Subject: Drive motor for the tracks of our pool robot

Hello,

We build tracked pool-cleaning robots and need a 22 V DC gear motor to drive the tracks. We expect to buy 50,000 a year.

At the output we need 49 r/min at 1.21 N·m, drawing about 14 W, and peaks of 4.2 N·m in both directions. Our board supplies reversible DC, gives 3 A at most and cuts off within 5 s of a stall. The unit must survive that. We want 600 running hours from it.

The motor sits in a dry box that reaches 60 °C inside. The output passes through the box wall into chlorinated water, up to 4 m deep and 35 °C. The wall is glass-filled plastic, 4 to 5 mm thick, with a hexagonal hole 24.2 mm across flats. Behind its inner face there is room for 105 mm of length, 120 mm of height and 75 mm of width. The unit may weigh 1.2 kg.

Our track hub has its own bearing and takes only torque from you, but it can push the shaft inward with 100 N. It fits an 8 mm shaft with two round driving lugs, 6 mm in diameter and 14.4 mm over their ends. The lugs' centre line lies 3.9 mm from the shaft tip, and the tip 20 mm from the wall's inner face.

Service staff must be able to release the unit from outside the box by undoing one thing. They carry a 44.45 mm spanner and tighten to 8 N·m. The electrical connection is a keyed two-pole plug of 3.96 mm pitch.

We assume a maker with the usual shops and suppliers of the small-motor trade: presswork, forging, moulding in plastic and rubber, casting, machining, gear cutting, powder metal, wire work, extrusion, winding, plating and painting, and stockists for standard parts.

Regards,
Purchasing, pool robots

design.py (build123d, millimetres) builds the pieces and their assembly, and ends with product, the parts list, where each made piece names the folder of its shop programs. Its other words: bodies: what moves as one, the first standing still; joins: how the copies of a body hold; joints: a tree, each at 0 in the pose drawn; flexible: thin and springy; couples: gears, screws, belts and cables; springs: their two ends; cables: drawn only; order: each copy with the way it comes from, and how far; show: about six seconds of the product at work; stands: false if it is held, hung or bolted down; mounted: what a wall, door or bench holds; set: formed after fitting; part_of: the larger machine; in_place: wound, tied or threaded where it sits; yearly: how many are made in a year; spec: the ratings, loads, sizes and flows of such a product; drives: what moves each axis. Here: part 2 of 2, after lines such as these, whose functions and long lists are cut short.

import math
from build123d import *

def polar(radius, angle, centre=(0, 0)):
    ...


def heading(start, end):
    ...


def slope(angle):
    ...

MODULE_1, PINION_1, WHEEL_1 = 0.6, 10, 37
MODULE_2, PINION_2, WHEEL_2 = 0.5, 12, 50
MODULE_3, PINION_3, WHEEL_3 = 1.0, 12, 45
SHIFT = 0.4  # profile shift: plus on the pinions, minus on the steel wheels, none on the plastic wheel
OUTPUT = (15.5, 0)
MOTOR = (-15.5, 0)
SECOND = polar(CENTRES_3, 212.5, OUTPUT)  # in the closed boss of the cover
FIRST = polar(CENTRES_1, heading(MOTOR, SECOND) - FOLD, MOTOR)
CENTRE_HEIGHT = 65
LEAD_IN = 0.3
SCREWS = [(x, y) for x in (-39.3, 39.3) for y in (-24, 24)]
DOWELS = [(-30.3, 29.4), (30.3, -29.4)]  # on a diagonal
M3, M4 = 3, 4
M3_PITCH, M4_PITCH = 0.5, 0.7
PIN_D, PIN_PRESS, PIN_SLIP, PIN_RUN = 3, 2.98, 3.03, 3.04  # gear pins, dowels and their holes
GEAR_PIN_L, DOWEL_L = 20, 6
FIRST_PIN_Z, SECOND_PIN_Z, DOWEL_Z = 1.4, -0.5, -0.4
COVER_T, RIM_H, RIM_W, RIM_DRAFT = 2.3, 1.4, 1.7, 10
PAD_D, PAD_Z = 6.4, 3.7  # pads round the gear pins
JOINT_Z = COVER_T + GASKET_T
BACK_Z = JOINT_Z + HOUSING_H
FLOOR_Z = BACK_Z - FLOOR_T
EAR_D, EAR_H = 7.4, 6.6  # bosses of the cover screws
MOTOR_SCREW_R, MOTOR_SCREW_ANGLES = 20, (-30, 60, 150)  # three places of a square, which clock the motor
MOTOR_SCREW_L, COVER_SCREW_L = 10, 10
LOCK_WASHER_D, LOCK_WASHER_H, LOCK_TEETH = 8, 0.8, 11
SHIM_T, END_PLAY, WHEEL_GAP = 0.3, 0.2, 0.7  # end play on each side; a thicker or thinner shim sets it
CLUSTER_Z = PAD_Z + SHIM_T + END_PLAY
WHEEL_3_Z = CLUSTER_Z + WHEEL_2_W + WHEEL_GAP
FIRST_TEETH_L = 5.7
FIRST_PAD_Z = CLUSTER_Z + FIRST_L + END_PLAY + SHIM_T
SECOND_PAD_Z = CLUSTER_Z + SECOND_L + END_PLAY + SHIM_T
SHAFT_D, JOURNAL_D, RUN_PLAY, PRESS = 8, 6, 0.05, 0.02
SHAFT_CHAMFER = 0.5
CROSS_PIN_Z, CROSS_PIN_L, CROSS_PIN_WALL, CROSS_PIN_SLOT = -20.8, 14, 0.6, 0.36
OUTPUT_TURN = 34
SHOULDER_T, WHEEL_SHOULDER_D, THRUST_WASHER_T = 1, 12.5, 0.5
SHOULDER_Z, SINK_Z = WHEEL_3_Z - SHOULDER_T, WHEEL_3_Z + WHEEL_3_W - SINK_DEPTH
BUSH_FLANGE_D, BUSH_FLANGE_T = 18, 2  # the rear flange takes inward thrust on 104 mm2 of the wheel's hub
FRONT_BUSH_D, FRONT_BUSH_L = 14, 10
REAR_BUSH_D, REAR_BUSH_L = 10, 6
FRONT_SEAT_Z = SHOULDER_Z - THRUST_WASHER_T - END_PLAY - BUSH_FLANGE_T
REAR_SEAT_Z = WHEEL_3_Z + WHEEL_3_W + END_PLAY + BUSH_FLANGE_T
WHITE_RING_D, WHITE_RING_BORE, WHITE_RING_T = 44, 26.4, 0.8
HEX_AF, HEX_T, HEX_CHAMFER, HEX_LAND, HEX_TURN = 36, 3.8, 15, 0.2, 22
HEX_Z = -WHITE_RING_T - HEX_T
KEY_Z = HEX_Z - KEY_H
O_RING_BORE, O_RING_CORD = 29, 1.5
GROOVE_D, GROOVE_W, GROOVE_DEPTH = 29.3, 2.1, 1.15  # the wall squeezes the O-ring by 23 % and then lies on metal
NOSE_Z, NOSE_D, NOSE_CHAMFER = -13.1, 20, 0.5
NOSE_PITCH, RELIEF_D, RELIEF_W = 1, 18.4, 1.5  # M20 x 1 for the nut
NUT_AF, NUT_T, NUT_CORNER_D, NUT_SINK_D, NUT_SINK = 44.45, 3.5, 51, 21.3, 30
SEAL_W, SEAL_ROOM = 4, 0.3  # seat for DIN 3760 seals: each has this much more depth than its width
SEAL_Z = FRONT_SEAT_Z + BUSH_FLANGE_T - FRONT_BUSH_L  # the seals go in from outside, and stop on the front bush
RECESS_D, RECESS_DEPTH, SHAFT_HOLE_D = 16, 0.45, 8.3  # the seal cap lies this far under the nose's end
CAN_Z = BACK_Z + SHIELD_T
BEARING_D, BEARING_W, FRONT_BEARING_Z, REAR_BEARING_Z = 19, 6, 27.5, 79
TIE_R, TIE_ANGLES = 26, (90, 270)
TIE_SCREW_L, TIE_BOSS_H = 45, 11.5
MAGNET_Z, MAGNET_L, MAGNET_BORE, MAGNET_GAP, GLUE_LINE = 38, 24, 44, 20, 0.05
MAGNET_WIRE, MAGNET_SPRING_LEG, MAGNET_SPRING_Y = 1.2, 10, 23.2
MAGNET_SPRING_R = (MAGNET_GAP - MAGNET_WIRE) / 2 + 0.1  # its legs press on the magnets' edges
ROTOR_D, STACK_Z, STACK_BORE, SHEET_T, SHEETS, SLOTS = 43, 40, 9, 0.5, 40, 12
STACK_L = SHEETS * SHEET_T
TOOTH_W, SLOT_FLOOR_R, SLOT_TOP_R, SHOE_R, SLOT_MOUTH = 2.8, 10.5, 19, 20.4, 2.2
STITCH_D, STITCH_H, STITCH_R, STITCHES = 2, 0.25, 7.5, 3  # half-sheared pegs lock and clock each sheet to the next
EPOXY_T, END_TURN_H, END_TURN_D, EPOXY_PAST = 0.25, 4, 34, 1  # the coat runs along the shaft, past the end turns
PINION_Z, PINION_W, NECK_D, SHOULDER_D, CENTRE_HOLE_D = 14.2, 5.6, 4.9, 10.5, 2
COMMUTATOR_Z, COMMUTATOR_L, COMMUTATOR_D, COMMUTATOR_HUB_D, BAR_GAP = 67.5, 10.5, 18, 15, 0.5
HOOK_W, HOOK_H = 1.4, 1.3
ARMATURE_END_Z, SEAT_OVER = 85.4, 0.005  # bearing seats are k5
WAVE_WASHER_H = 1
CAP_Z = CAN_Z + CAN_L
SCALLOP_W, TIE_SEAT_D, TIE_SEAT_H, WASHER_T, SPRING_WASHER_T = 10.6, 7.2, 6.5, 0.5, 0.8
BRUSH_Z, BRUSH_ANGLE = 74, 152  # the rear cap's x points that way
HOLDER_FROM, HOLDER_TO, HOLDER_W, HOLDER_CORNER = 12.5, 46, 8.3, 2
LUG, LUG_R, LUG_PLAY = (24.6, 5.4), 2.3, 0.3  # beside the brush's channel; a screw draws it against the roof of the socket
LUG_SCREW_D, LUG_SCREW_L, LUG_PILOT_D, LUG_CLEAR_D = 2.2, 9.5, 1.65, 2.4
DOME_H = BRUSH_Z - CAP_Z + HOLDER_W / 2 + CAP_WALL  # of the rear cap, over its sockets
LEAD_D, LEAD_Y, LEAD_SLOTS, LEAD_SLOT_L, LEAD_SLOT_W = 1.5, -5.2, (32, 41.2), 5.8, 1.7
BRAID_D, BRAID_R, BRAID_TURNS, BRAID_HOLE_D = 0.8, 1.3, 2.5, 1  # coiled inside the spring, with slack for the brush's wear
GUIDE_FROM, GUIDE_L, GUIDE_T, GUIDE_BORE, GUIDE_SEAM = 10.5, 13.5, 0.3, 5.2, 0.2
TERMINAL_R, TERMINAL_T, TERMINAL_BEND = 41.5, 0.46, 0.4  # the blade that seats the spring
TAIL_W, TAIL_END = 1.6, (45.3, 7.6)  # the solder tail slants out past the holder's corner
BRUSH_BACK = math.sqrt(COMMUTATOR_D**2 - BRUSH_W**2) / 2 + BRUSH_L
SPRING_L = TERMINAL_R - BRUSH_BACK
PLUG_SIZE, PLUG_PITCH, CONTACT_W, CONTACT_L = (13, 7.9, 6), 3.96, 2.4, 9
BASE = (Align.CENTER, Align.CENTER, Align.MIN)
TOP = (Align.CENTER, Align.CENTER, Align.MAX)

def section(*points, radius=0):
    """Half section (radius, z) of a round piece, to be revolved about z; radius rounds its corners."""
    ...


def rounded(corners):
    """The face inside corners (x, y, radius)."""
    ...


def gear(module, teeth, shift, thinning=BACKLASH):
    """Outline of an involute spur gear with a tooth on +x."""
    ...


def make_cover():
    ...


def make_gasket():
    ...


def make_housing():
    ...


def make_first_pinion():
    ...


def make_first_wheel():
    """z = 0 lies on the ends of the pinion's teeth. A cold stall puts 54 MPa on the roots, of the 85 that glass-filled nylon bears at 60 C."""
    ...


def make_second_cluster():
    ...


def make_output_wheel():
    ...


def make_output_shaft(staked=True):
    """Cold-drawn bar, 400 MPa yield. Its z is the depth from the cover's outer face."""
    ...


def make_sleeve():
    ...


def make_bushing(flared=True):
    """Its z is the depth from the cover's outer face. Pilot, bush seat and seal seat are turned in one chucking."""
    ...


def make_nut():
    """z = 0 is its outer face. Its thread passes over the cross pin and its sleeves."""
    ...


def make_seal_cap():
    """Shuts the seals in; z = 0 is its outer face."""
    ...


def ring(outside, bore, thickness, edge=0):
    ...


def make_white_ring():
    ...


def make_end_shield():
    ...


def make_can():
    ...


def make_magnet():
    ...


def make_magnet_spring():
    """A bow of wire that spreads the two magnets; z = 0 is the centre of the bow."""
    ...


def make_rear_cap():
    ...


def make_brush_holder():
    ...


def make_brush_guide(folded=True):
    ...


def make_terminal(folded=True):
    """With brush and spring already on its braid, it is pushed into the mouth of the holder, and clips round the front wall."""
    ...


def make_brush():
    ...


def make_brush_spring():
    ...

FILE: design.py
# ---------------------------------------------------------------- armature


def make_armature_shaft():
    """Its z is the depth from the cover's outer face. The neck lets the hob run out."""
    front, stack, rear, neck = (SHAFT_D + SEAT_OVER) / 2, (STACK_BORE + PRESS) / 2, (JOURNAL_D + SEAT_OVER) / 2, NECK_D / 2
    shoulder, centre, hub = FRONT_BEARING_Z + BEARING_W, CENTRE_HOLE_D / 2, (SHAFT_D + PRESS) / 2
    with BuildPart() as shaft:
        revolve(section((0, PINION_Z), (neck, PINION_Z), (neck, FRONT_BEARING_Z - SHAFT_CHAMFER), (front - SHAFT_CHAMFER, FRONT_BEARING_Z - SHAFT_CHAMFER), (front, FRONT_BEARING_Z),
                        (front, shoulder), (SHOULDER_D / 2, shoulder), (SHOULDER_D / 2, STACK_Z), (stack, STACK_Z), (stack, COMMUTATOR_Z - LEAD_IN), (stack - LEAD_IN, COMMUTATOR_Z),
                        (hub, COMMUTATOR_Z), (hub, REAR_BEARING_Z - LEAD_IN), (hub - LEAD_IN, REAR_BEARING_Z), (rear, REAR_BEARING_Z),
                        (rear, ARMATURE_END_Z - LEAD_IN), (rear - LEAD_IN, ARMATURE_END_Z), (centre, ARMATURE_END_Z), (0, ARMATURE_END_Z - centre / slope(30))), Axis.Z)
        extrude(Plane.XY.offset(PINION_Z) * gear(MODULE_1, PINION_1, SHIFT), amount=PINION_W, dir=(0, 0, 1))
    return shaft.part


def slot_corners(inset=0.0):
    """Corners (x, y, radius) of the slot on +x, between parallel teeth; inset narrows it."""
    def side(x):
        return x * slope(180 / SLOTS) - (TOOTH_W / 2 + inset) / math.cos(math.pi / SLOTS)

    floor, top, mouth = SLOT_FLOOR_R + inset, SLOT_TOP_R - inset, SLOT_MOUTH / 2 - inset
    half = [(floor, side(floor), 1 - inset), (top, side(top), 1 - inset), (SHOE_R - inset, mouth, 0.4), (ROTOR_D / 2 + 1, mouth, 0.4)]
    return [(x, -y, r) for x, y, r in half] + half[::-1]


def slots(inset=0.0):
    with BuildSketch() as pattern:
        with PolarLocations(0, SLOTS):
            add(rounded(slot_corners(inset)))
    return pattern.sketch


def plain_lamination():
    with BuildPart() as lamination:
        with BuildSketch():
            Circle(ROTOR_D / 2)
            Circle(STACK_BORE / 2, mode=Mode.SUBTRACT)
            add(slots(), mode=Mode.SUBTRACT)
        extrude(amount=SHEET_T)
    return lamination.part


def make_lamination():
    with BuildPart() as lamination:
        add(plain_lamination())
        with PolarLocations(STITCH_R, STITCHES):
            Cylinder(STITCH_D / 2, STITCH_H, align=BASE, mode=Mode.SUBTRACT)
            with Locations((0, 0, SHEET_T)):
                Cylinder((STITCH_D + PRESS) / 2, STITCH_H, align=BASE)
    return lamination.part


def make_end_lamination():
    """Ends the pack: it takes the last pegs in holes, and has none of its own."""
    with BuildPart() as lamination:
        add(plain_lamination())
        with PolarLocations(STITCH_R, STITCHES):
            Hole(STITCH_D / 2)
    return lamination.part


def make_slot_insulation():
    """The epoxy skin in the slots, on both ends of the stack, and along the shaft wherever wire lies on it."""
    front, rear = -EPOXY_T - END_TURN_H - EPOXY_PAST, COMMUTATOR_Z - LEAD_IN - STACK_Z
    with BuildPart() as skin:
        with BuildSketch(Plane.XY.offset(-EPOXY_T)):
            Circle(SHOE_R)
            add(slots(EPOXY_T), mode=Mode.SUBTRACT)
        extrude(amount=STACK_L + 2 * EPOXY_T)
        with BuildSketch():
            Circle(ROTOR_D / 2)
            add(slots(), mode=Mode.SUBTRACT)
        extrude(amount=STACK_L, mode=Mode.SUBTRACT)
        for shaft, start, end in ((SHOULDER_D, front, 0), (STACK_BORE + PRESS, STACK_L, rear)):
            with Locations((0, 0, start)):
                Cylinder(shaft / 2 + EPOXY_T, end - start, align=BASE)
                Cylinder(shaft / 2, end - start, align=BASE, mode=Mode.SUBTRACT)
    return skin.part


def make_winding():
    """Twelve lap coils of 60 turns over five teeth, drawn tight round the coated shaft."""
    front, rear = SHOULDER_D / 2 + EPOXY_T, (STACK_BORE + PRESS) / 2 + EPOXY_T
    outer, back, hooks = END_TURN_D / 2, STACK_L + EPOXY_T, COMMUTATOR_Z - STACK_Z
    with BuildPart() as winding:
        with BuildSketch(Plane.XY.offset(-EPOXY_T)):
            add(slots(EPOXY_T))
            Circle(outer - 0.5, mode=Mode.INTERSECT)
        extrude(amount=STACK_L + 2 * EPOXY_T)
        for inner, foot, crown in ((front, -EPOXY_T, -EPOXY_T - END_TURN_H), (rear, back, back + END_TURN_H)):
            revolve(section((inner, foot), (outer, foot), (outer, crown), (inner, crown), radius=[0, 0, 3, 1.5]), Axis.Z)
        revolve(section((COMMUTATOR_D / 2, back + 1), (outer - 4, back + 1), (COMMUTATOR_D / 2 + HOOK_H, hooks), (COMMUTATOR_D / 2, hooks)), Axis.Z)
    return winding.part


def make_commutator_hub():
    return ring(COMMUTATOR_HUB_D, SHAFT_D, COMMUTATOR_L, LEAD_IN)


def make_commutator_bar():
    with BuildPart() as bar:
        with BuildSketch():
            Circle(COMMUTATOR_D / 2)
            Circle(COMMUTATOR_HUB_D / 2, mode=Mode.SUBTRACT)
            apex = BAR_GAP / 2 / math.sin(math.pi / SLOTS)
            Polygon((apex, 0), *(polar(COMMUTATOR_D, side * 180 / SLOTS, (apex, 0)) for side in (-1, 1)), align=None, mode=Mode.INTERSECT)
        extrude(amount=COMMUTATOR_L)
        with Locations((COMMUTATOR_D / 2, 0, 0)):  # the hook that the wire is fused under
            Box(2 * HOOK_H, HOOK_W, HOOK_H, align=BASE)
    return bar.part


# ---------------------------------------------------------------- standard parts


def make_pan_screw(diameter, length, head, height):
    """Cross-recess pan head on z = 0, shank toward -z."""
    point = 0.12 * diameter
    with BuildPart() as screw:
        with BuildSketch(Plane.XZ):
            with BuildLine():
                Polyline((0, height), (0, -length), (diameter / 2 - point, -length), (diameter / 2, point - length), (diameter / 2, 0), (head / 2, 0), (head / 2, 0.35 * height))
                Spline((head / 2, 0.35 * height), (0.37 * head, 0.78 * height), (0, height), tangents=((0, 1), (-1, 0)))
            make_face()
        revolve(axis=Axis.Z)
        for plane in (Plane.XZ, Plane.YZ):
            with BuildSketch(plane):
                Polygon((-0.56 * diameter, height), (-0.15 * diameter, 0.2 * height), (0.15 * diameter, 0.2 * height), (0.56 * diameter, height), align=None)
            extrude(amount=0.11 * diameter, both=True, mode=Mode.SUBTRACT)
    return screw.part


def make_lock_washer():
    """Serrated lock washer for M4, teeth outside, as tightened."""
    with BuildPart() as washer:
        with Locations((0, 0, LOCK_WASHER_H / 2)):
            Cylinder(3.2, WASHER_T)
            with PolarLocations(3.6, LOCK_TEETH):
                Box(1.4, 1.9, WASHER_T, rotation=(16, 0, 0))
        Cylinder(LOCK_WASHER_D / 2, LOCK_WASHER_H, align=BASE, mode=Mode.INTERSECT)
        Hole(2.15)
    return washer.part


def make_lug_screw():
    """Thread-forming pan head screw with a pointed tip."""
    radius, point = LUG_SCREW_D / 2, 0.8 * LUG_SCREW_D
    with BuildPart() as screw:
        add(make_pan_screw(LUG_SCREW_D, LUG_SCREW_L, 4.2, 1.8))
        revolve(section((0.2, -LUG_SCREW_L), (2 * radius, -LUG_SCREW_L), (2 * radius, point - LUG_SCREW_L), (radius, point - LUG_SCREW_L)), Axis.Z, mode=Mode.SUBTRACT)
    return screw.part


def make_o_ring():
    with BuildPart() as o_ring:
        Torus((O_RING_BORE + O_RING_CORD) / 2, O_RING_CORD / 2)
    return o_ring.part


def make_pin(length):
    with BuildPart() as pin:
        Cylinder(PIN_D / 2, length, align=BASE)
        chamfer(pin.edges().filter_by(GeomType.CIRCLE), 0.2)
    return pin.part


def make_cross_pin():
    with BuildPart() as pin:
        Cylinder(PIN_D / 2, CROSS_PIN_L)
        chamfer(pin.edges().filter_by(GeomType.CIRCLE), CROSS_PIN_WALL / 2)
        Cylinder(PIN_D / 2 - CROSS_PIN_WALL, CROSS_PIN_L, mode=Mode.SUBTRACT)
        with Locations((0, -PIN_D / 2, 0)):
            Box(CROSS_PIN_SLOT, PIN_D, CROSS_PIN_L, mode=Mode.SUBTRACT)
    return pin.part


def make_bush(bore, outside, length):
    """Flanged bush: the flange stands on z = 0, the body goes toward -z."""
    with BuildPart() as bush:
        with Locations((0, 0, BUSH_FLANGE_T)):
            Cylinder(outside / 2, length, align=TOP)
            Cylinder(BUSH_FLANGE_D / 2, BUSH_FLANGE_T, align=TOP)
            Cylinder(bore / 2, length, align=TOP, mode=Mode.SUBTRACT)
        rims = bush.edges().filter_by(GeomType.CIRCLE).group_by(Axis.Z)
        chamfer(rims[0] + rims[-1], 0.4)
    return bush.part


def make_lip_seal():
    """The air side lies on z = 0; the sprung lip opens toward +z, the water."""
    shaft, room = (SHAFT_D - RUN_PLAY) / 2, (FRONT_BUSH_D - SHAFT_D + RUN_PLAY) / 2
    case = [(0.93, 0), (1, 0.1), (1, 0.9), (0.93, 1), (0.76, 1), (0.72, 0.95), (0.72, 0.28)]
    lip = [(0.3, 0.28), (0.25, 0.42), (0.3, 0.56), (0.4, 0.62), (0.4, 0.88), (0.3, 0.95), (0.23, 0.95), (0, 0.74), (0, 0.7), (0.2, 0.28), (0.22, 0)]
    with BuildPart() as seal:
        revolve(section(*((shaft + a * room, b * SEAL_W) for a, b in case), *((shaft + a * SEAL_W, b * SEAL_W) for a, b in lip)), Axis.Z)
    return seal.part


def make_spring_washer():
    """Split lock washer DIN 127 B for M3, as tightened."""
    with BuildPart() as washer:
        add(ring(6.2, 3.1, SPRING_WASHER_T))
        Box(4, 0.4, SPRING_WASHER_T, align=(Align.MIN, Align.CENTER, Align.MIN), mode=Mode.SUBTRACT)
    return washer.part


def make_wave_washer():
    sheet = 0.25
    wave = (WAVE_WASHER_H - sheet) / 2
    rims = [Edge.make_spline([(*polar(d / 2, a), wave + wave * math.cos(math.radians(3 * a))) for a in range(0, 360, 10)], periodic=True) for d in (15.3, 18.6)]
    with BuildPart() as washer:
        extrude(Face.make_surface_from_curves(*rims), amount=sheet, dir=(0, 0, 1))
    return washer.part


def make_plug():
    """Keyed two-pole housing, 3.96 pitch; the leads come in at x = 0."""
    length, width, height = PLUG_SIZE
    with BuildPart() as plug:
        Box(length, width, height, align=(Align.MIN, Align.CENTER, Align.MIN))
        with Locations((length, 0, height)):  # latch, which is also the key
            Box(4, 4, 1, align=(Align.MAX, Align.CENTER, Align.MIN))
            with Locations((0, 0, 1)):
                Box(length - 2, 4, 1, align=(Align.MAX, Align.CENTER, Align.MIN))
        with Locations((0, 0, height / 2)):
            with GridLocations(0, PLUG_PITCH, 1, 2):
                Box(length - 1, CONTACT_W, CONTACT_W, align=(Align.MIN, Align.CENTER, Align.CENTER), mode=Mode.SUBTRACT)
                Box(2 * length, 1.4, 1.4, mode=Mode.SUBTRACT)
    return plug.part


def make_plug_contact():
    with BuildPart() as contact:
        Box(CONTACT_L, CONTACT_W, CONTACT_W, align=(Align.MAX, Align.CENTER, Align.CENTER))
        Box(CONTACT_L, 1.14, 1.14, mode=Mode.SUBTRACT)  # for a 1.14 square pin
    return contact.part


# ---------------------------------------------------------------- places

GEARBOX = Plane(origin=(0, 0, CENTRE_HEIGHT), x_dir=(0, 0, 1), z_dir=(0, 1, 0)).location
FORWARD, REARWARD = [0, -1, 0], [0, 1, 0]


def on(axis, depth, turn=0, flip=False):
    """A place on one of the gearbox's axes; flip turns the piece's z toward the output end."""
    return GEARBOX * Location((*axis, depth), turn) * Rot(180 if flip else 0, 0, 0)


def spot(place, x=0, y=0, z=0):
    return [round(v, 3) for v in (place * Pos(x, y, z)).position]


def way(place, x, y, z):
    return [round(v, 5) for v in (place * Pos(x, y, z)).position - place.position]


def meshed(axis, turn, teeth, mate_axis, mate_teeth):
    """The turn that puts a mate's teeth into the gaps of a gear."""
    line = heading(axis, mate_axis)
    return line + 180 + (180 + (line - turn) * teeth) / mate_teeth


SECOND_TURN = meshed(OUTPUT, OUTPUT_TURN, WHEEL_3, SECOND, PINION_3)
FIRST_TURN = meshed(SECOND, SECOND_TURN, WHEEL_2, FIRST, PINION_2)
ARMATURE_TURN = meshed(FIRST, FIRST_TURN, WHEEL_1, MOTOR, PINION_1)
COMMUTATOR_TURN = ARMATURE_TURN + BRUSH_ANGLE  # turned with the brushes, so that coils are switched in the neutral zone both ways round
HOLDERS = [on(MOTOR, BRUSH_Z, BRUSH_ANGLE + a) for a in (0, 180)]
CROSS_PIN = on(OUTPUT, CROSS_PIN_Z, OUTPUT_TURN)
MAGNET_SPRINGS = [on(polar(MAGNET_SPRING_Y, a, MOTOR), MAGNET_Z + MAGNET_L / 2) for a in TIE_ANGLES]
MOTOR_SCREWS = [polar(MOTOR_SCREW_R, a, MOTOR) for a in MOTOR_SCREW_ANGLES]
TIES = [polar(TIE_R, a, MOTOR) for a in TIE_ANGLES]
PLUG = Location((104, 78, 0))
CONTACTS = [PLUG * Pos(PLUG_SIZE[0] - 1, side * PLUG_PITCH / 2, PLUG_SIZE[2] / 2) for side in (-1, 1)]

if __name__ == "__main__":
    cover_screw, motor_screw, tie_screw = make_pan_screw(M4, COVER_SCREW_L, 7, 2.6), make_pan_screw(M4, MOTOR_SCREW_L, 8, 3.1), make_pan_screw(M3, TIE_SCREW_L, 6, 2.4)
    lock_washer, tie_washer, spring_washer, lug_screw, shim = make_lock_washer(), ring(7, 3.2, WASHER_T), make_spring_washer(), make_lug_screw(), ring(6, PIN_RUN, SHIM_T)
    dowel, gear_pin, sleeve, lip_seal = make_pin(DOWEL_L), make_pin(GEAR_PIN_L), make_sleeve(), make_lip_seal()
    magnet, magnet_spring, lamination, bar = make_magnet(), make_magnet_spring(), make_lamination(), make_commutator_bar()
    holder, guide, terminal, brush, brush_spring, contact = make_brush_holder(), make_brush_guide(), make_terminal(), make_brush(), make_brush_spring(), make_plug_contact()
    assembly = Compound(children=[
        on((0, 0), JOINT_Z) * make_housing(),  # Gear housing-1
        on((0, 0), COVER_T) * make_gasket(),  # Cover gasket-1
        on((0, 0), 0) * make_cover(),  # Cover-1
        *[on(at, DOWEL_Z) * dowel for at in DOWELS],  # Dowel
        *[on(at, z, flip=True) * lock_washer for z, holes in ((0, SCREWS), (FLOOR_Z, MOTOR_SCREWS)) for at in holes],  # Lock washer
        *[on(at, -LOCK_WASHER_H, 20, flip=True) * cover_screw for at in SCREWS],  # Cover screw
        *[on(at, z) * gear_pin for at, z in ((FIRST, FIRST_PIN_Z), (SECOND, SECOND_PIN_Z))],  # Gear pin
        *[on(at, z) * shim for at, z in ((FIRST, FIRST_PAD_Z - SHIM_T), (SECOND, SECOND_PAD_Z - SHIM_T), (FIRST, PAD_Z), (SECOND, PAD_Z))],  # Gear shim
        on(FIRST, CLUSTER_Z, FIRST_TURN) * make_first_pinion(),  # First pinion-1
        on(FIRST, CLUSTER_Z + FIRST_TEETH_L, FIRST_TURN) * make_first_wheel(),  # First wheel-1
        on(SECOND, CLUSTER_Z, SECOND_TURN) * make_second_cluster(),  # Second cluster-1
        on(OUTPUT, WHEEL_3_Z, OUTPUT_TURN) * make_output_wheel(),  # Output wheel-1
        on(OUTPUT, 0, OUTPUT_TURN) * make_output_shaft(),  # Output shaft-1
        on(OUTPUT, SHOULDER_Z - THRUST_WASHER_T) * ring(14, SHAFT_D, THRUST_WASHER_T),  # Thrust washer-1
        CROSS_PIN * Rot(0, 90, 0) * make_cross_pin(),  # Cross pin-1
        *[CROSS_PIN * Rot(0, a, 0) * Pos(0, 0, SHAFT_D / 2) * sleeve for a in (90, -90)],  # Pin sleeve
        on(OUTPUT, REAR_SEAT_Z, flip=True) * make_bush(JOURNAL_D, REAR_BUSH_D, REAR_BUSH_L),  # Rear bush-1
        on(OUTPUT, FRONT_SEAT_Z) * make_bush(SHAFT_D, FRONT_BUSH_D, FRONT_BUSH_L),  # Front bush-1
        on(OUTPUT, 0, HEX_TURN) * make_bushing(),  # Bulkhead bushing-1
        *[on(OUTPUT, SEAL_Z - k * SEAL_W, flip=True) * lip_seal for k in (0, 1)],  # Lip seal
        on(OUTPUT, NOSE_Z + RECESS_DEPTH) * make_seal_cap(),  # Seal cap-1
        on(OUTPUT, HEX_Z + GROOVE_DEPTH - O_RING_CORD / 2) * make_o_ring(),  # Bulkhead seal-1
        on(OUTPUT, NOSE_Z, HEX_TURN) * make_nut(),  # Bulkhead nut-1
        on(OUTPUT, -WHITE_RING_T) * make_white_ring(),  # White ring-1
        on(MOTOR, BACK_Z) * make_end_shield(),  # End shield-1
        *[on(at, FLOOR_Z - LOCK_WASHER_H, flip=True) * motor_screw for at in MOTOR_SCREWS],  # Motor screw
        on(MOTOR, CAN_Z) * make_can(),  # Can-1
        *[on(MOTOR, MAGNET_Z, a) * magnet for a in (0, 180)],  # Magnet
        *[place * magnet_spring for place in MAGNET_SPRINGS],  # Magnet spring
        on(MOTOR, 0, ARMATURE_TURN) * make_armature_shaft(),  # Armature shaft-1
        *[on(MOTOR, STACK_Z + k * SHEET_T, ARMATURE_TURN) * lamination for k in range(SHEETS - 1)],  # Lamination
        on(MOTOR, STACK_Z + STACK_L - SHEET_T, ARMATURE_TURN) * make_end_lamination(),  # End lamination-1
        on(MOTOR, STACK_Z, ARMATURE_TURN) * make_slot_insulation(),  # Slot insulation-1
        on(MOTOR, STACK_Z, ARMATURE_TURN) * make_winding(),  # Winding-1
        on(MOTOR, COMMUTATOR_Z, ARMATURE_TURN) * make_commutator_hub(),  # Commutator hub-1
        *[on(MOTOR, COMMUTATOR_Z, COMMUTATOR_TURN + 360 * k / SLOTS) * bar for k in range(SLOTS)],  # Commutator bar
        on(MOTOR, FRONT_BEARING_Z) * ring(11.5, SHAFT_D, BEARING_W, LEAD_IN),  # Front bearing inner ring-1
        on(MOTOR, FRONT_BEARING_Z) * ring(BEARING_D, 11.9, BEARING_W, LEAD_IN),  # Front bearing outer ring-1
        on(MOTOR, REAR_BEARING_Z) * ring(10.2, JOURNAL_D, BEARING_W, LEAD_IN),  # Rear bearing inner ring-1
        on(MOTOR, REAR_BEARING_Z) * ring(BEARING_D, 10.6, BEARING_W, LEAD_IN),  # Rear bearing outer ring-1
        on(MOTOR, REAR_BEARING_Z + BEARING_W) * make_wave_washer(),  # Wave washer-1
        on(MOTOR, CAP_Z, BRUSH_ANGLE) * make_rear_cap(),  # Rear cap-1
        *[on(at, CAP_Z + TIE_SEAT_H) * tie_washer for at in TIES],  # Tie washer
        *[on(at, CAP_Z + TIE_SEAT_H + WASHER_T) * spring_washer for at in TIES],  # Spring washer
        *[on(at, CAP_Z + TIE_SEAT_H + WASHER_T + SPRING_WASHER_T) * tie_screw for at in TIES],  # Tie screw
        *[place * holder for place in HOLDERS],  # Brush holder
        *[place * Pos(*LUG, CAP_Z + DOME_H - BRUSH_Z) * lug_screw for place in HOLDERS],  # Holder screw
        *[place * Pos(GUIDE_FROM, 0, 0) * guide for place in HOLDERS],  # Brush guide
        *[place * brush for place in HOLDERS],  # Brush
        *[place * Pos(BRUSH_BACK, 0, 0) * Rot(0, 90, 0) * brush_spring for place in HOLDERS],  # Brush spring
        *[place * terminal for place in HOLDERS],  # Terminal
        PLUG * make_plug(),  # Plug-1
        *[place * contact for place in CONTACTS],  # Plug contact
    ])


def copies(name, count):
    return [f"{name}-{k + 1}" for k in range(count)]


def lead(colour, holder_place, run, contact_place):
    """A lead from a terminal's solder tail, through the holder's slots, along run (points and headings on that holder), and down to its contact in the plug."""
    tail = (TAIL_END[0] + TAIL_W / 2, TAIL_END[1] - TAIL_W / 4, -HOLDER_W / 2 - TERMINAL_T)
    stations = [(holder_place, tail, (0.85, -0.15, -0.5)), *((holder_place, *station) for station in WEAVE + run),
                (contact_place, (-34, 0, 30), (0.3, 0, -1)), (contact_place, (-CONTACT_L - 8, 0, 0), (1, 0, 0)), (contact_place, (-CONTACT_L, 0, 0), (1, 0, 0))]
    return {"d": LEAD_D, "finish": colour, "through": [["frame", spot(place, *at), way(place, *to)] for place, at, to in stations]}


def braid(place):
    """From the back of a brush, coiled inside its spring, into the hole in the terminal's blade."""
    quarters, run = round(4 * BRAID_TURNS), SPRING_L - 4
    advance = run / (2 * math.pi * BRAID_TURNS)
    coil = [((BRUSH_BACK + 2 + run * k / quarters, *polar(BRAID_R, 90 * k)), (advance, *polar(BRAID_R, 90 * k + 90))) for k in range(quarters + 1)]
    stations = [((BRUSH_BACK, 0, 0), (1, 0, 0)), *coil, ((TERMINAL_R + TERMINAL_T / 2, 0, 0), (1, 0, 0))]
    return {"d": BRAID_D, "finish": "copper", "through": [["frame", spot(place, *at), way(place, *to)] for at, to in stations]}


WEAVE = [((48.6, 0, -7), (0, -1, -0.1)), ((46.2, -6.6, -7.2), (-0.9, -0.3, 0.25)), ((LEAD_SLOTS[1], LEAD_Y, -2.2), (-0.45, 0, 0.9)),
         ((sum(LEAD_SLOTS) / 2, LEAD_Y, 1.4), (-1, 0, 0)), ((LEAD_SLOTS[0], LEAD_Y, -3.6), (0, 0, -1))]
BLACK_RUN = [((31.6, -8, -7.6), (-0.15, -0.85, -0.5)), ((27.4, -17.3, -9), (-0.53, -0.85, 0)), ((19.9, -25.9, -6), (-0.7, -0.65, 0.25)),
             ((13.3, -30.9, -5.2), (-0.7, -0.7, 0)), ((9.6, -38.5, -5.2), (-0.1, -1, 0)), ((12, -48.5, -5.2), (0.35, -0.93, 0))]
RED_RUN = [((32.3, -2.2, -6.4), (0, 1, 0)), ((31.8, 6, -5.3), (-0.3, 0.95, 0)), ((22.6, 18.8, -4), (-0.7, 0.7, 0.1)),
           ((13.4, 28.4, -2), (-0.65, 0.75, 0.05)), ((4.2, 40.3, -2), (-0.66, 0.75, 0)), ((-7.6, 50.3, -2), (-0.8, 0.6, 0))]

LAMINATIONS, BARS = [*copies("Lamination", SHEETS - 1), "End lamination-1"], copies("Commutator bar", SLOTS)
COMMUTATOR = "hook commutator 18 x 8 x 10.5, 12 bars"
PLUG_NAME = "two-pole crimp plug, 3.96 pitch, keyed, 10 A"

product = {
    "name": "Pool robot traction gear motor, 22 V, 49 r/min",
    "yearly": 50000,
    "part_of": "tracked pool cleaning robot",
    "stands": False,
    "mounted": ["Bulkhead bushing-1"],
    "pieces": {
        "Gear housing": {"folder": "gear_housing", "material": "zinc", "finish": "zinc",
                         "threads": [{"male": False, "d": M4, "pitch": M4_PITCH, "from": [*at, 0], "to": [*at, EAR_H]} for at in SCREWS]},
        "Cover": {"folder": "cover", "material": "zinc", "finish": "zinc"},
        "Cover gasket": {"folder": "cover_gasket", "material": "card", "finish": "black"},  # vulcanised fibre
        "First pinion": {"folder": "first_pinion", "material": "case-hardening steel 16MnCr5", "finish": "blackened steel"},
        "First wheel": {"folder": "first_wheel", "material": "PA6-GF30", "finish": "white plastic"},
        "Second cluster": {"folder": "second_cluster", "material": "sintered steel", "finish": "blackened steel"},
        "Output wheel": {"folder": "output_wheel", "material": "sintered steel", "finish": "blackened steel"},
        "Output shaft": {"folder": "output_shaft", "material": "stainless steel 316", "finish": "stainless steel", "set": True},

        "Pin sleeve": {"folder": "pin_sleeve", "material": "stainless steel 316", "finish": "stainless steel"},
        "Bulkhead bushing": {"folder": "bulkhead_bushing", "material": "brass C260", "finish": "brass", "set": True,
                             "threads": [{"male": True, "d": NOSE_D, "pitch": NOSE_PITCH, "from": [0, 0, NOSE_Z], "to": [0, 0, KEY_Z - RELIEF_W]}]},
        "Bulkhead nut": {"folder": "bulkhead_nut", "material": "brass C260", "finish": "bronze",
                         "threads": [{"male": False, "d": NOSE_D, "pitch": NOSE_PITCH, "from": [0, 0, 0], "to": [0, 0, NUT_T]}]},
        "Seal cap": {"folder": "seal_cap", "material": "brass C360", "finish": "bronze"},
        "White ring": {"folder": "white_ring", "material": "PA6", "finish": "#ebe8df plastic"},
        "End shield": {"folder": "end_shield", "material": "aluminium A380", "finish": "black paint"},
        "Can": {"folder": "can", "material": "mild steel S235", "finish": "black paint"},
        "Magnet spring": {"folder": "magnet_spring", "material": "spring steel", "finish": "steel", "flexible": True},
        "Armature shaft": {"folder": "armature_shaft", "material": "alloy steel 42CrMo4", "finish": "steel"},
        "Lamination": {"folder": "lamination", "material": "electrical steel M400-50A", "finish": "steel"},
        "End lamination": {"folder": "end_lamination", "material": "electrical steel M400-50A", "finish": "steel"},
        "Rear cap": {"folder": "rear_cap", "material": "PBT-GF30", "finish": "#2b2426 plastic"},
        "Brush holder": {"folder": "brush_holder", "material": "PBT-GF30", "finish": "#2b2426 plastic"},
        "Brush guide": {"folder": "brush_guide", "material": "brass C260", "finish": "brass", "set": True},
        "Terminal": {"folder": "terminal", "material": "brass C260", "finish": "brass", "set": True},
        "Brush spring": {"folder": "brush_spring", "material": "spring steel", "finish": "steel"},
        "Brush": {"bought": "motor carbon brush 5 x 5 x 14, with copper braid, 3 A", "material": "copper graphite", "finish": "black", "grams": 1},
        "Magnet": {"bought": "ferrite arc magnet for a 63 mm motor stator, R28.5 x R22 x 24, Y10T", "material": "ferrite", "finish": "dark grey", "grams": 45},
        "Slot insulation": {"bought": "epoxy coating resin, class B, 0.25 thick", "material": "resin", "finish": "#2f7a55 plastic", "grams": 3},
        "Winding": {"bought": "enamelled copper wire 0.25, 86 m, armature winding of a 22 V 14 W motor", "material": "copper", "finish": "copper", "grams": 40},
        "Commutator hub": {"bought": COMMUTATOR, "material": "bakelite", "finish": "#4a2c1c plastic", "grams": 2.3},
        "Commutator bar": {"bought": COMMUTATOR, "material": "copper", "finish": "copper", "grams": 0.56},
        "Front bearing inner ring": {"bought": "BEARING 698"},
        "Front bearing outer ring": {"bought": "BEARING 698"},
        "Rear bearing inner ring": {"bought": "BEARING 626"},
        "Rear bearing outer ring": {"bought": "BEARING 626"},
        "Wave washer": {"bought": "wave spring washer for bearing 626, 18.6 x 15.3 x 0.25, 25 N", "material": "spring steel", "finish": "bright steel", "grams": 0.17, "flexible": True},
        "Front bush": {"bought": "flanged sintered bush 8 x 14 x 10, flange 18 x 2", "material": "sintered bronze SINT-A50, oil-soaked", "finish": "bronze", "grams": 8.2},
        "Rear bush": {"bought": "flanged sintered bush 6 x 10 x 6, flange 18 x 2", "material": "sintered bronze SINT-A50, oil-soaked", "finish": "bronze", "grams": 4.3},
        "Lip seal": {"bought": "rotary shaft seal 8 x 14 x 4, type A, nbr, stainless spring", "material": "rubber NBR", "finish": "black rubber", "grams": 0.9},
        "Bulkhead seal": {"bought": f"ORING {O_RING_BORE}x{O_RING_CORD}", "material": "rubber EPDM"},
        "Thrust washer": {"bought": "shim ring 8 x 14 x 0.5, steel, DIN 988", "material": "steel strip, cold rolled", "finish": "steel", "grams": 0.41},
        "Gear shim": {"bought": "shim ring 3 x 6 x 0.3, steel, DIN 988", "material": "steel strip, cold rolled", "finish": "steel", "grams": 0.05},
        "Gear pin": {"bought": "hardened dowel pin 3 m6 x 20, steel, ISO 8734", "material": "hardened steel, 60 HRC", "finish": "ground steel", "grams": 1.11},
        "Dowel": {"bought": f"ISO2338 {PIN_D}x{DOWEL_L}"},
        "Cross pin": {"bought": "slotted spring pin ISO 8752 3 x 14, heavy duty, stainless", "material": "stainless spring steel 301", "finish": "stainless steel", "grams": 0.46, "flexible": True},
        "Cover screw": {"bought": "pan head screw JIS B 1111 M4 x 10, cross recess, nickel plated", "material": "steel", "finish": "chrome", "grams": 1.5,
                        "threads": [{"male": True, "d": M4, "pitch": M4_PITCH, "from": [0, 0, 0], "to": [0, 0, -COVER_SCREW_L]}]},
        "Lock washer": {"bought": "serrated lock washer DIN 6798 A 4.3, nickel plated", "material": "spring steel", "finish": "chrome", "grams": 0.15},
        "Motor screw": {"bought": f"ISO7045 M4x{MOTOR_SCREW_L}"},
        "Tie screw": {"bought": f"motor through bolt M3 x {TIE_SCREW_L}, cross recess pan head, DIN 7985, zinc plated", "material": "steel", "finish": "zinc steel", "grams": 2.4,
                      "threads": [{"male": True, "d": M3, "pitch": M3_PITCH, "from": [0, 0, 0], "to": [0, 0, -TIE_SCREW_L]}]},
        "Tie washer": {"bought": "ISO7089 M3"},
        "Spring washer": {"bought": "spring lock washer M3, DIN 127 B, 3.1 x 6.2 x 0.8", "material": "zinc steel", "finish": "zinc steel", "grams": 0.114},
        "Holder screw": {"bought": f"TAPPING {LUG_SCREW_D}x{LUG_SCREW_L}"},
        "Plug": {"bought": PLUG_NAME, "material": "PA6", "finish": "white plastic", "grams": 0.6},
        "Plug contact": {"bought": PLUG_NAME, "material": "tinned brass", "finish": "tin", "grams": 0.15},
    },
    "bodies": {
        "frame": ["Gear housing-1"],
        "output": ["Output shaft-1", "Output wheel-1", "Cross pin-1", *copies("Pin sleeve", 2)],
        "second cluster": ["Second cluster-1"],
        "first cluster": ["First pinion-1", "First wheel-1"],
        "armature": ["Armature shaft-1", *LAMINATIONS, "Slot insulation-1", "Winding-1", "Commutator hub-1", *BARS, "Front bearing inner ring-1", "Rear bearing inner ring-1"],
    },
    "joins": [
        *([name, "Gear housing-1", "press"] for name in (*copies("Dowel", 2), *copies("Gear pin", 2), "Rear bush-1")),
        *([name, "Bulkhead bushing-1", "press"] for name in (*copies("Lip seal", 2), "Front bush-1")),  # seals and bushes are sold oversize, and have their fitted sizes here
        ["Seal cap-1", "Bulkhead bushing-1", "press"],
        ["Bulkhead seal-1", "Bulkhead bushing-1", "press"],  # only stretched into its groove
        ["Bulkhead bushing-1", "Cover-1", "press"],  # on its knurl
        ["Bulkhead bushing-1", "Cover-1", "stake"],
        ["Output shaft-1", "Output wheel-1", "stake"],
        *(["Cross pin-1", name, "press"] for name in ("Output shaft-1", *copies("Pin sleeve", 2))),  # the pin is 3.4 across before it is driven in
        ["First wheel-1", "First pinion-1", "overmould"],
        *([name, "Armature shaft-1", "press"] for name in (*LAMINATIONS, "Commutator hub-1", "Front bearing inner ring-1", "Rear bearing inner ring-1")),
        *([sheet, next_sheet, "press"] for sheet, next_sheet in zip(LAMINATIONS, LAMINATIONS[1:])),  # by their pegs
        *(["Slot insulation-1", name, "glue"] for name in LAMINATIONS),  # a cured powder coat
        ["Winding-1", "Slot insulation-1", "glue"],  # varnished in
        *(["Winding-1", name, "weld"] for name in BARS),  # fused under the hooks
        *([name, "Can-1", "glue"] for name in copies("Magnet", 2)),
        *([f"{name}-{k}", f"Brush holder-{k}", "stake"] for name in ("Brush guide", "Terminal") for k in (1, 2)),  # a folded tab each
    ],
    "joints": [
        {"name": name, "type": "hinge", "on": "frame", "moves": name, "at": spot(on(axis, WHEEL_3_Z)), "axis": REARWARD}
        for name, axis in (("output", OUTPUT), ("second cluster", SECOND), ("first cluster", FIRST), ("armature", MOTOR))
    ],
    "couples": [  # listed from the output back; the power runs the other way
        {"follows": "second cluster", "drive": "output", "ratio": -WHEEL_3 / PINION_3, "between": ["Second cluster-1", "Output wheel-1"]},
        {"follows": "first cluster", "drive": "second cluster", "ratio": -WHEEL_2 / PINION_2, "between": ["First pinion-1", "Second cluster-1"]},
        {"follows": "armature", "drive": "first cluster", "ratio": -WHEEL_1 / PINION_1, "between": ["Armature shaft-1", "First wheel-1"]},
    ],
    "springs": [  # the magnet springs are wedged between the magnets, and hold them while the glue sets
        *({"copy": f"Magnet spring-{k}", "from": ["frame", spot(place, -MAGNET_SPRING_R, 0, MAGNET_SPRING_LEG)], "to": ["frame", spot(place, MAGNET_SPRING_R, 0, MAGNET_SPRING_LEG)]} for k, place in enumerate(MAGNET_SPRINGS, 1)),
        *({"copy": f"Brush spring-{k}", "from": ["frame", spot(place, TERMINAL_R)], "to": ["frame", spot(place, BRUSH_BACK)]} for k, place in enumerate(HOLDERS, 1)),
    ],
    # The stator is both magnets and the can. The peak is a rating: the motor stalls at 5 N m warm and 6.2 N m cold
    "drives": [{"joint": "output", "by": ["Magnet-1", "Winding-1"], "rated": 1.21, "peak": 4.2, "speed": 294}],
    # Supply: one rail, 22 V DC from the cleaner's control board, 0.63 A rated, 2.7 A at the start and in a stall; the board reverses it, and cuts it within 5 s of an overload.
    # Plug contact 2 > red lead (0.5 mm2) > Terminal 2 > braid > Brush 2 > commutator > winding (7.6 ohm cold, 0.052 N m/A) > Brush 1 > braid > Terminal 1 > black lead > Plug contact 1.
    # Each braid is soldered to its terminal on the bench, through the spring; the leads are soldered to the terminals' tails and crimped in the contacts.
    # The unit has no brake, encoder, sensor or fan; the stop switch is on the cleaner's supply.
    "cables": [
        lead("black rubber", HOLDERS[0], BLACK_RUN, CONTACTS[0]),
        lead("#d81e3c plastic", HOLDERS[1], RED_RUN, CONTACTS[1]),
        *(braid(place) for place in HOLDERS),
    ],
    "order": [
        {"group": "pack", "steps": [  # the die stacks and locks the sheets as it blanks them
            {"put": LAMINATIONS[:1]},
            *({"put": [name], "from": REARWARD, "travel": 2} for name in LAMINATIONS[1:])]},
        {"group": "armature", "steps": [
            {"put": ["Armature shaft-1"]},
            {"put": ["@pack"], "from": REARWARD, "travel": 50},
            {"put": ["Slot insulation-1"], "in_place": "poured"},  # sprayed on as powder and cured
            {"put": ["Commutator hub-1", *BARS], "from": REARWARD, "travel": 22},  # onto its knurl; the press's nest clocks its hooks to the slots
            {"put": ["Winding-1"], "in_place": "wound"},
            {"put": ["Front bearing inner ring-1", "Front bearing outer ring-1"], "from": FORWARD, "travel": 22},
            {"put": ["Rear bearing inner ring-1", "Rear bearing outer ring-1"], "from": REARWARD, "travel": 10}]},
        {"group": "stator", "steps": [
            {"put": ["Can-1"]},
            {"put": copies("Magnet", 2), "from": REARWARD, "travel": 30},  # magnetised once they are in the can
            {"put": copies("Magnet spring", 2), "from": REARWARD, "travel": 28}]},
        *({"group": f"holder {k}", "steps": [
            {"put": [f"Brush holder-{k}"]},
            {"put": [f"Brush guide-{k}"], "from": way(place, -1, 0, 0), "travel": 18}]} for k, place in enumerate(HOLDERS, 1)),
        *({"group": f"brush {k}", "steps": [
            {"put": [f"Brush-{k}"]},
            {"put": [f"Brush spring-{k}"], "from": way(place, 1, 0, 0), "travel": 26},
            {"put": [f"Terminal-{k}"], "from": way(place, 1, 0, 0), "travel": 6}]} for k, place in enumerate(HOLDERS, 1)),
        {"group": "motor", "steps": [
            {"put": ["End shield-1"]},
            {"put": ["@armature"], "from": REARWARD, "travel": 25},
            {"put": ["@stator"], "from": REARWARD, "travel": 65},
            {"put": ["Wave washer-1"], "from": REARWARD, "travel": 5},
            {"put": ["Rear cap-1"], "from": REARWARD, "travel": 28},
            {"put": copies("Tie washer", 2), "from": REARWARD, "travel": 22},
            {"put": copies("Spring washer", 2), "from": REARWARD, "travel": 22},
            {"put": copies("Tie screw", 2), "from": REARWARD, "travel": 65},
            *(step for k, place in enumerate(HOLDERS, 1) for step in (
                {"put": [f"@holder {k}"], "from": way(place, 1, 0, 0), "travel": 25},
                {"put": [f"Holder screw-{k}"], "from": REARWARD, "travel": 12},
                {"put": [f"@brush {k}"], "from": way(place, 1, 0, 0), "travel": 40}))]},
        {"group": "first cluster", "steps": [{"put": ["First pinion-1"]}, {"put": ["First wheel-1"], "from": REARWARD, "travel": 6}]},  # the wheel is moulded in place
        {"group": "output", "steps": [
            {"put": ["Output shaft-1"]},
            {"put": ["Output wheel-1"], "from": REARWARD, "travel": 15}]},
        {"group": "cover", "steps": [
            {"put": ["Cover-1"]},
            {"put": ["White ring-1"], "from": FORWARD, "travel": 5},
            {"put": ["Bulkhead bushing-1"], "from": FORWARD, "travel": 12},  # the press's nest clocks its hexagon to the dowel holes; then its lip is flared
            {"put": ["Front bush-1"], "from": REARWARD, "travel": 12}]},
        {"put": ["Gear housing-1"]},
        {"put": ["Rear bush-1", *copies("Gear pin", 2), *copies("Dowel", 2)], "from": FORWARD, "travel": 22},
        {"put": ["@motor"], "from": REARWARD, "travel": 15},
        {"put": copies("Lock washer", 7)[4:], "from": FORWARD, "travel": 24},
        {"put": copies("Motor screw", 3), "from": FORWARD, "travel": 30},
        {"put": ["Gear shim-1", "Gear shim-2"], "from": FORWARD, "travel": 24},
        *({"put": [name], "from": FORWARD, "travel": 24} for name in ("@first cluster", "@output", "Second cluster-1")),  # with 6 g of grease, which is no piece here
        {"put": ["Gear shim-3", "Gear shim-4", "Thrust washer-1"], "from": FORWARD, "travel": 35},
        *({"put": [name], "from": FORWARD, "travel": 35} for name in ("Cover gasket-1", "@cover")),
        {"put": copies("Lock washer", 4), "from": FORWARD, "travel": 10},
        {"put": copies("Cover screw", 4), "from": FORWARD, "travel": 16},
        *({"put": [name], "from": FORWARD, "travel": 24} for name in (*copies("Lip seal", 2), "Seal cap-1")),  # the seals greased, over a thin sleeve that covers the tip and the cross hole
        {"put": ["Cross pin-1"], "from": way(CROSS_PIN, 1, 0, 0), "travel": 14},
        *({"put": [f"Pin sleeve-{k}"], "from": way(CROSS_PIN, side, 0, 0), "travel": 6} for k, side in ((1, 1), (2, -1))),
        *({"put": [name], "from": FORWARD, "travel": 24} for name in ("Bulkhead seal-1", "Bulkhead nut-1")),  # the nut is all that comes off to mount the unit
        {"put": ["Plug-1", *copies("Plug contact", 2)], "from": [0, 0, 1], "travel": 15},
    ],
    "show": [{"move": {"output": 882}, "seconds": 3, "steady": True}, {"move": {"output": 0}, "seconds": 3, "steady": True}],
    "spec": {
        "grams": 1000,
        "volts": 22,
        "watts": 14,
        "loads": [{"joint": "output", "newton_metres": 6.2}],  # stall with a cold winding
    },
}
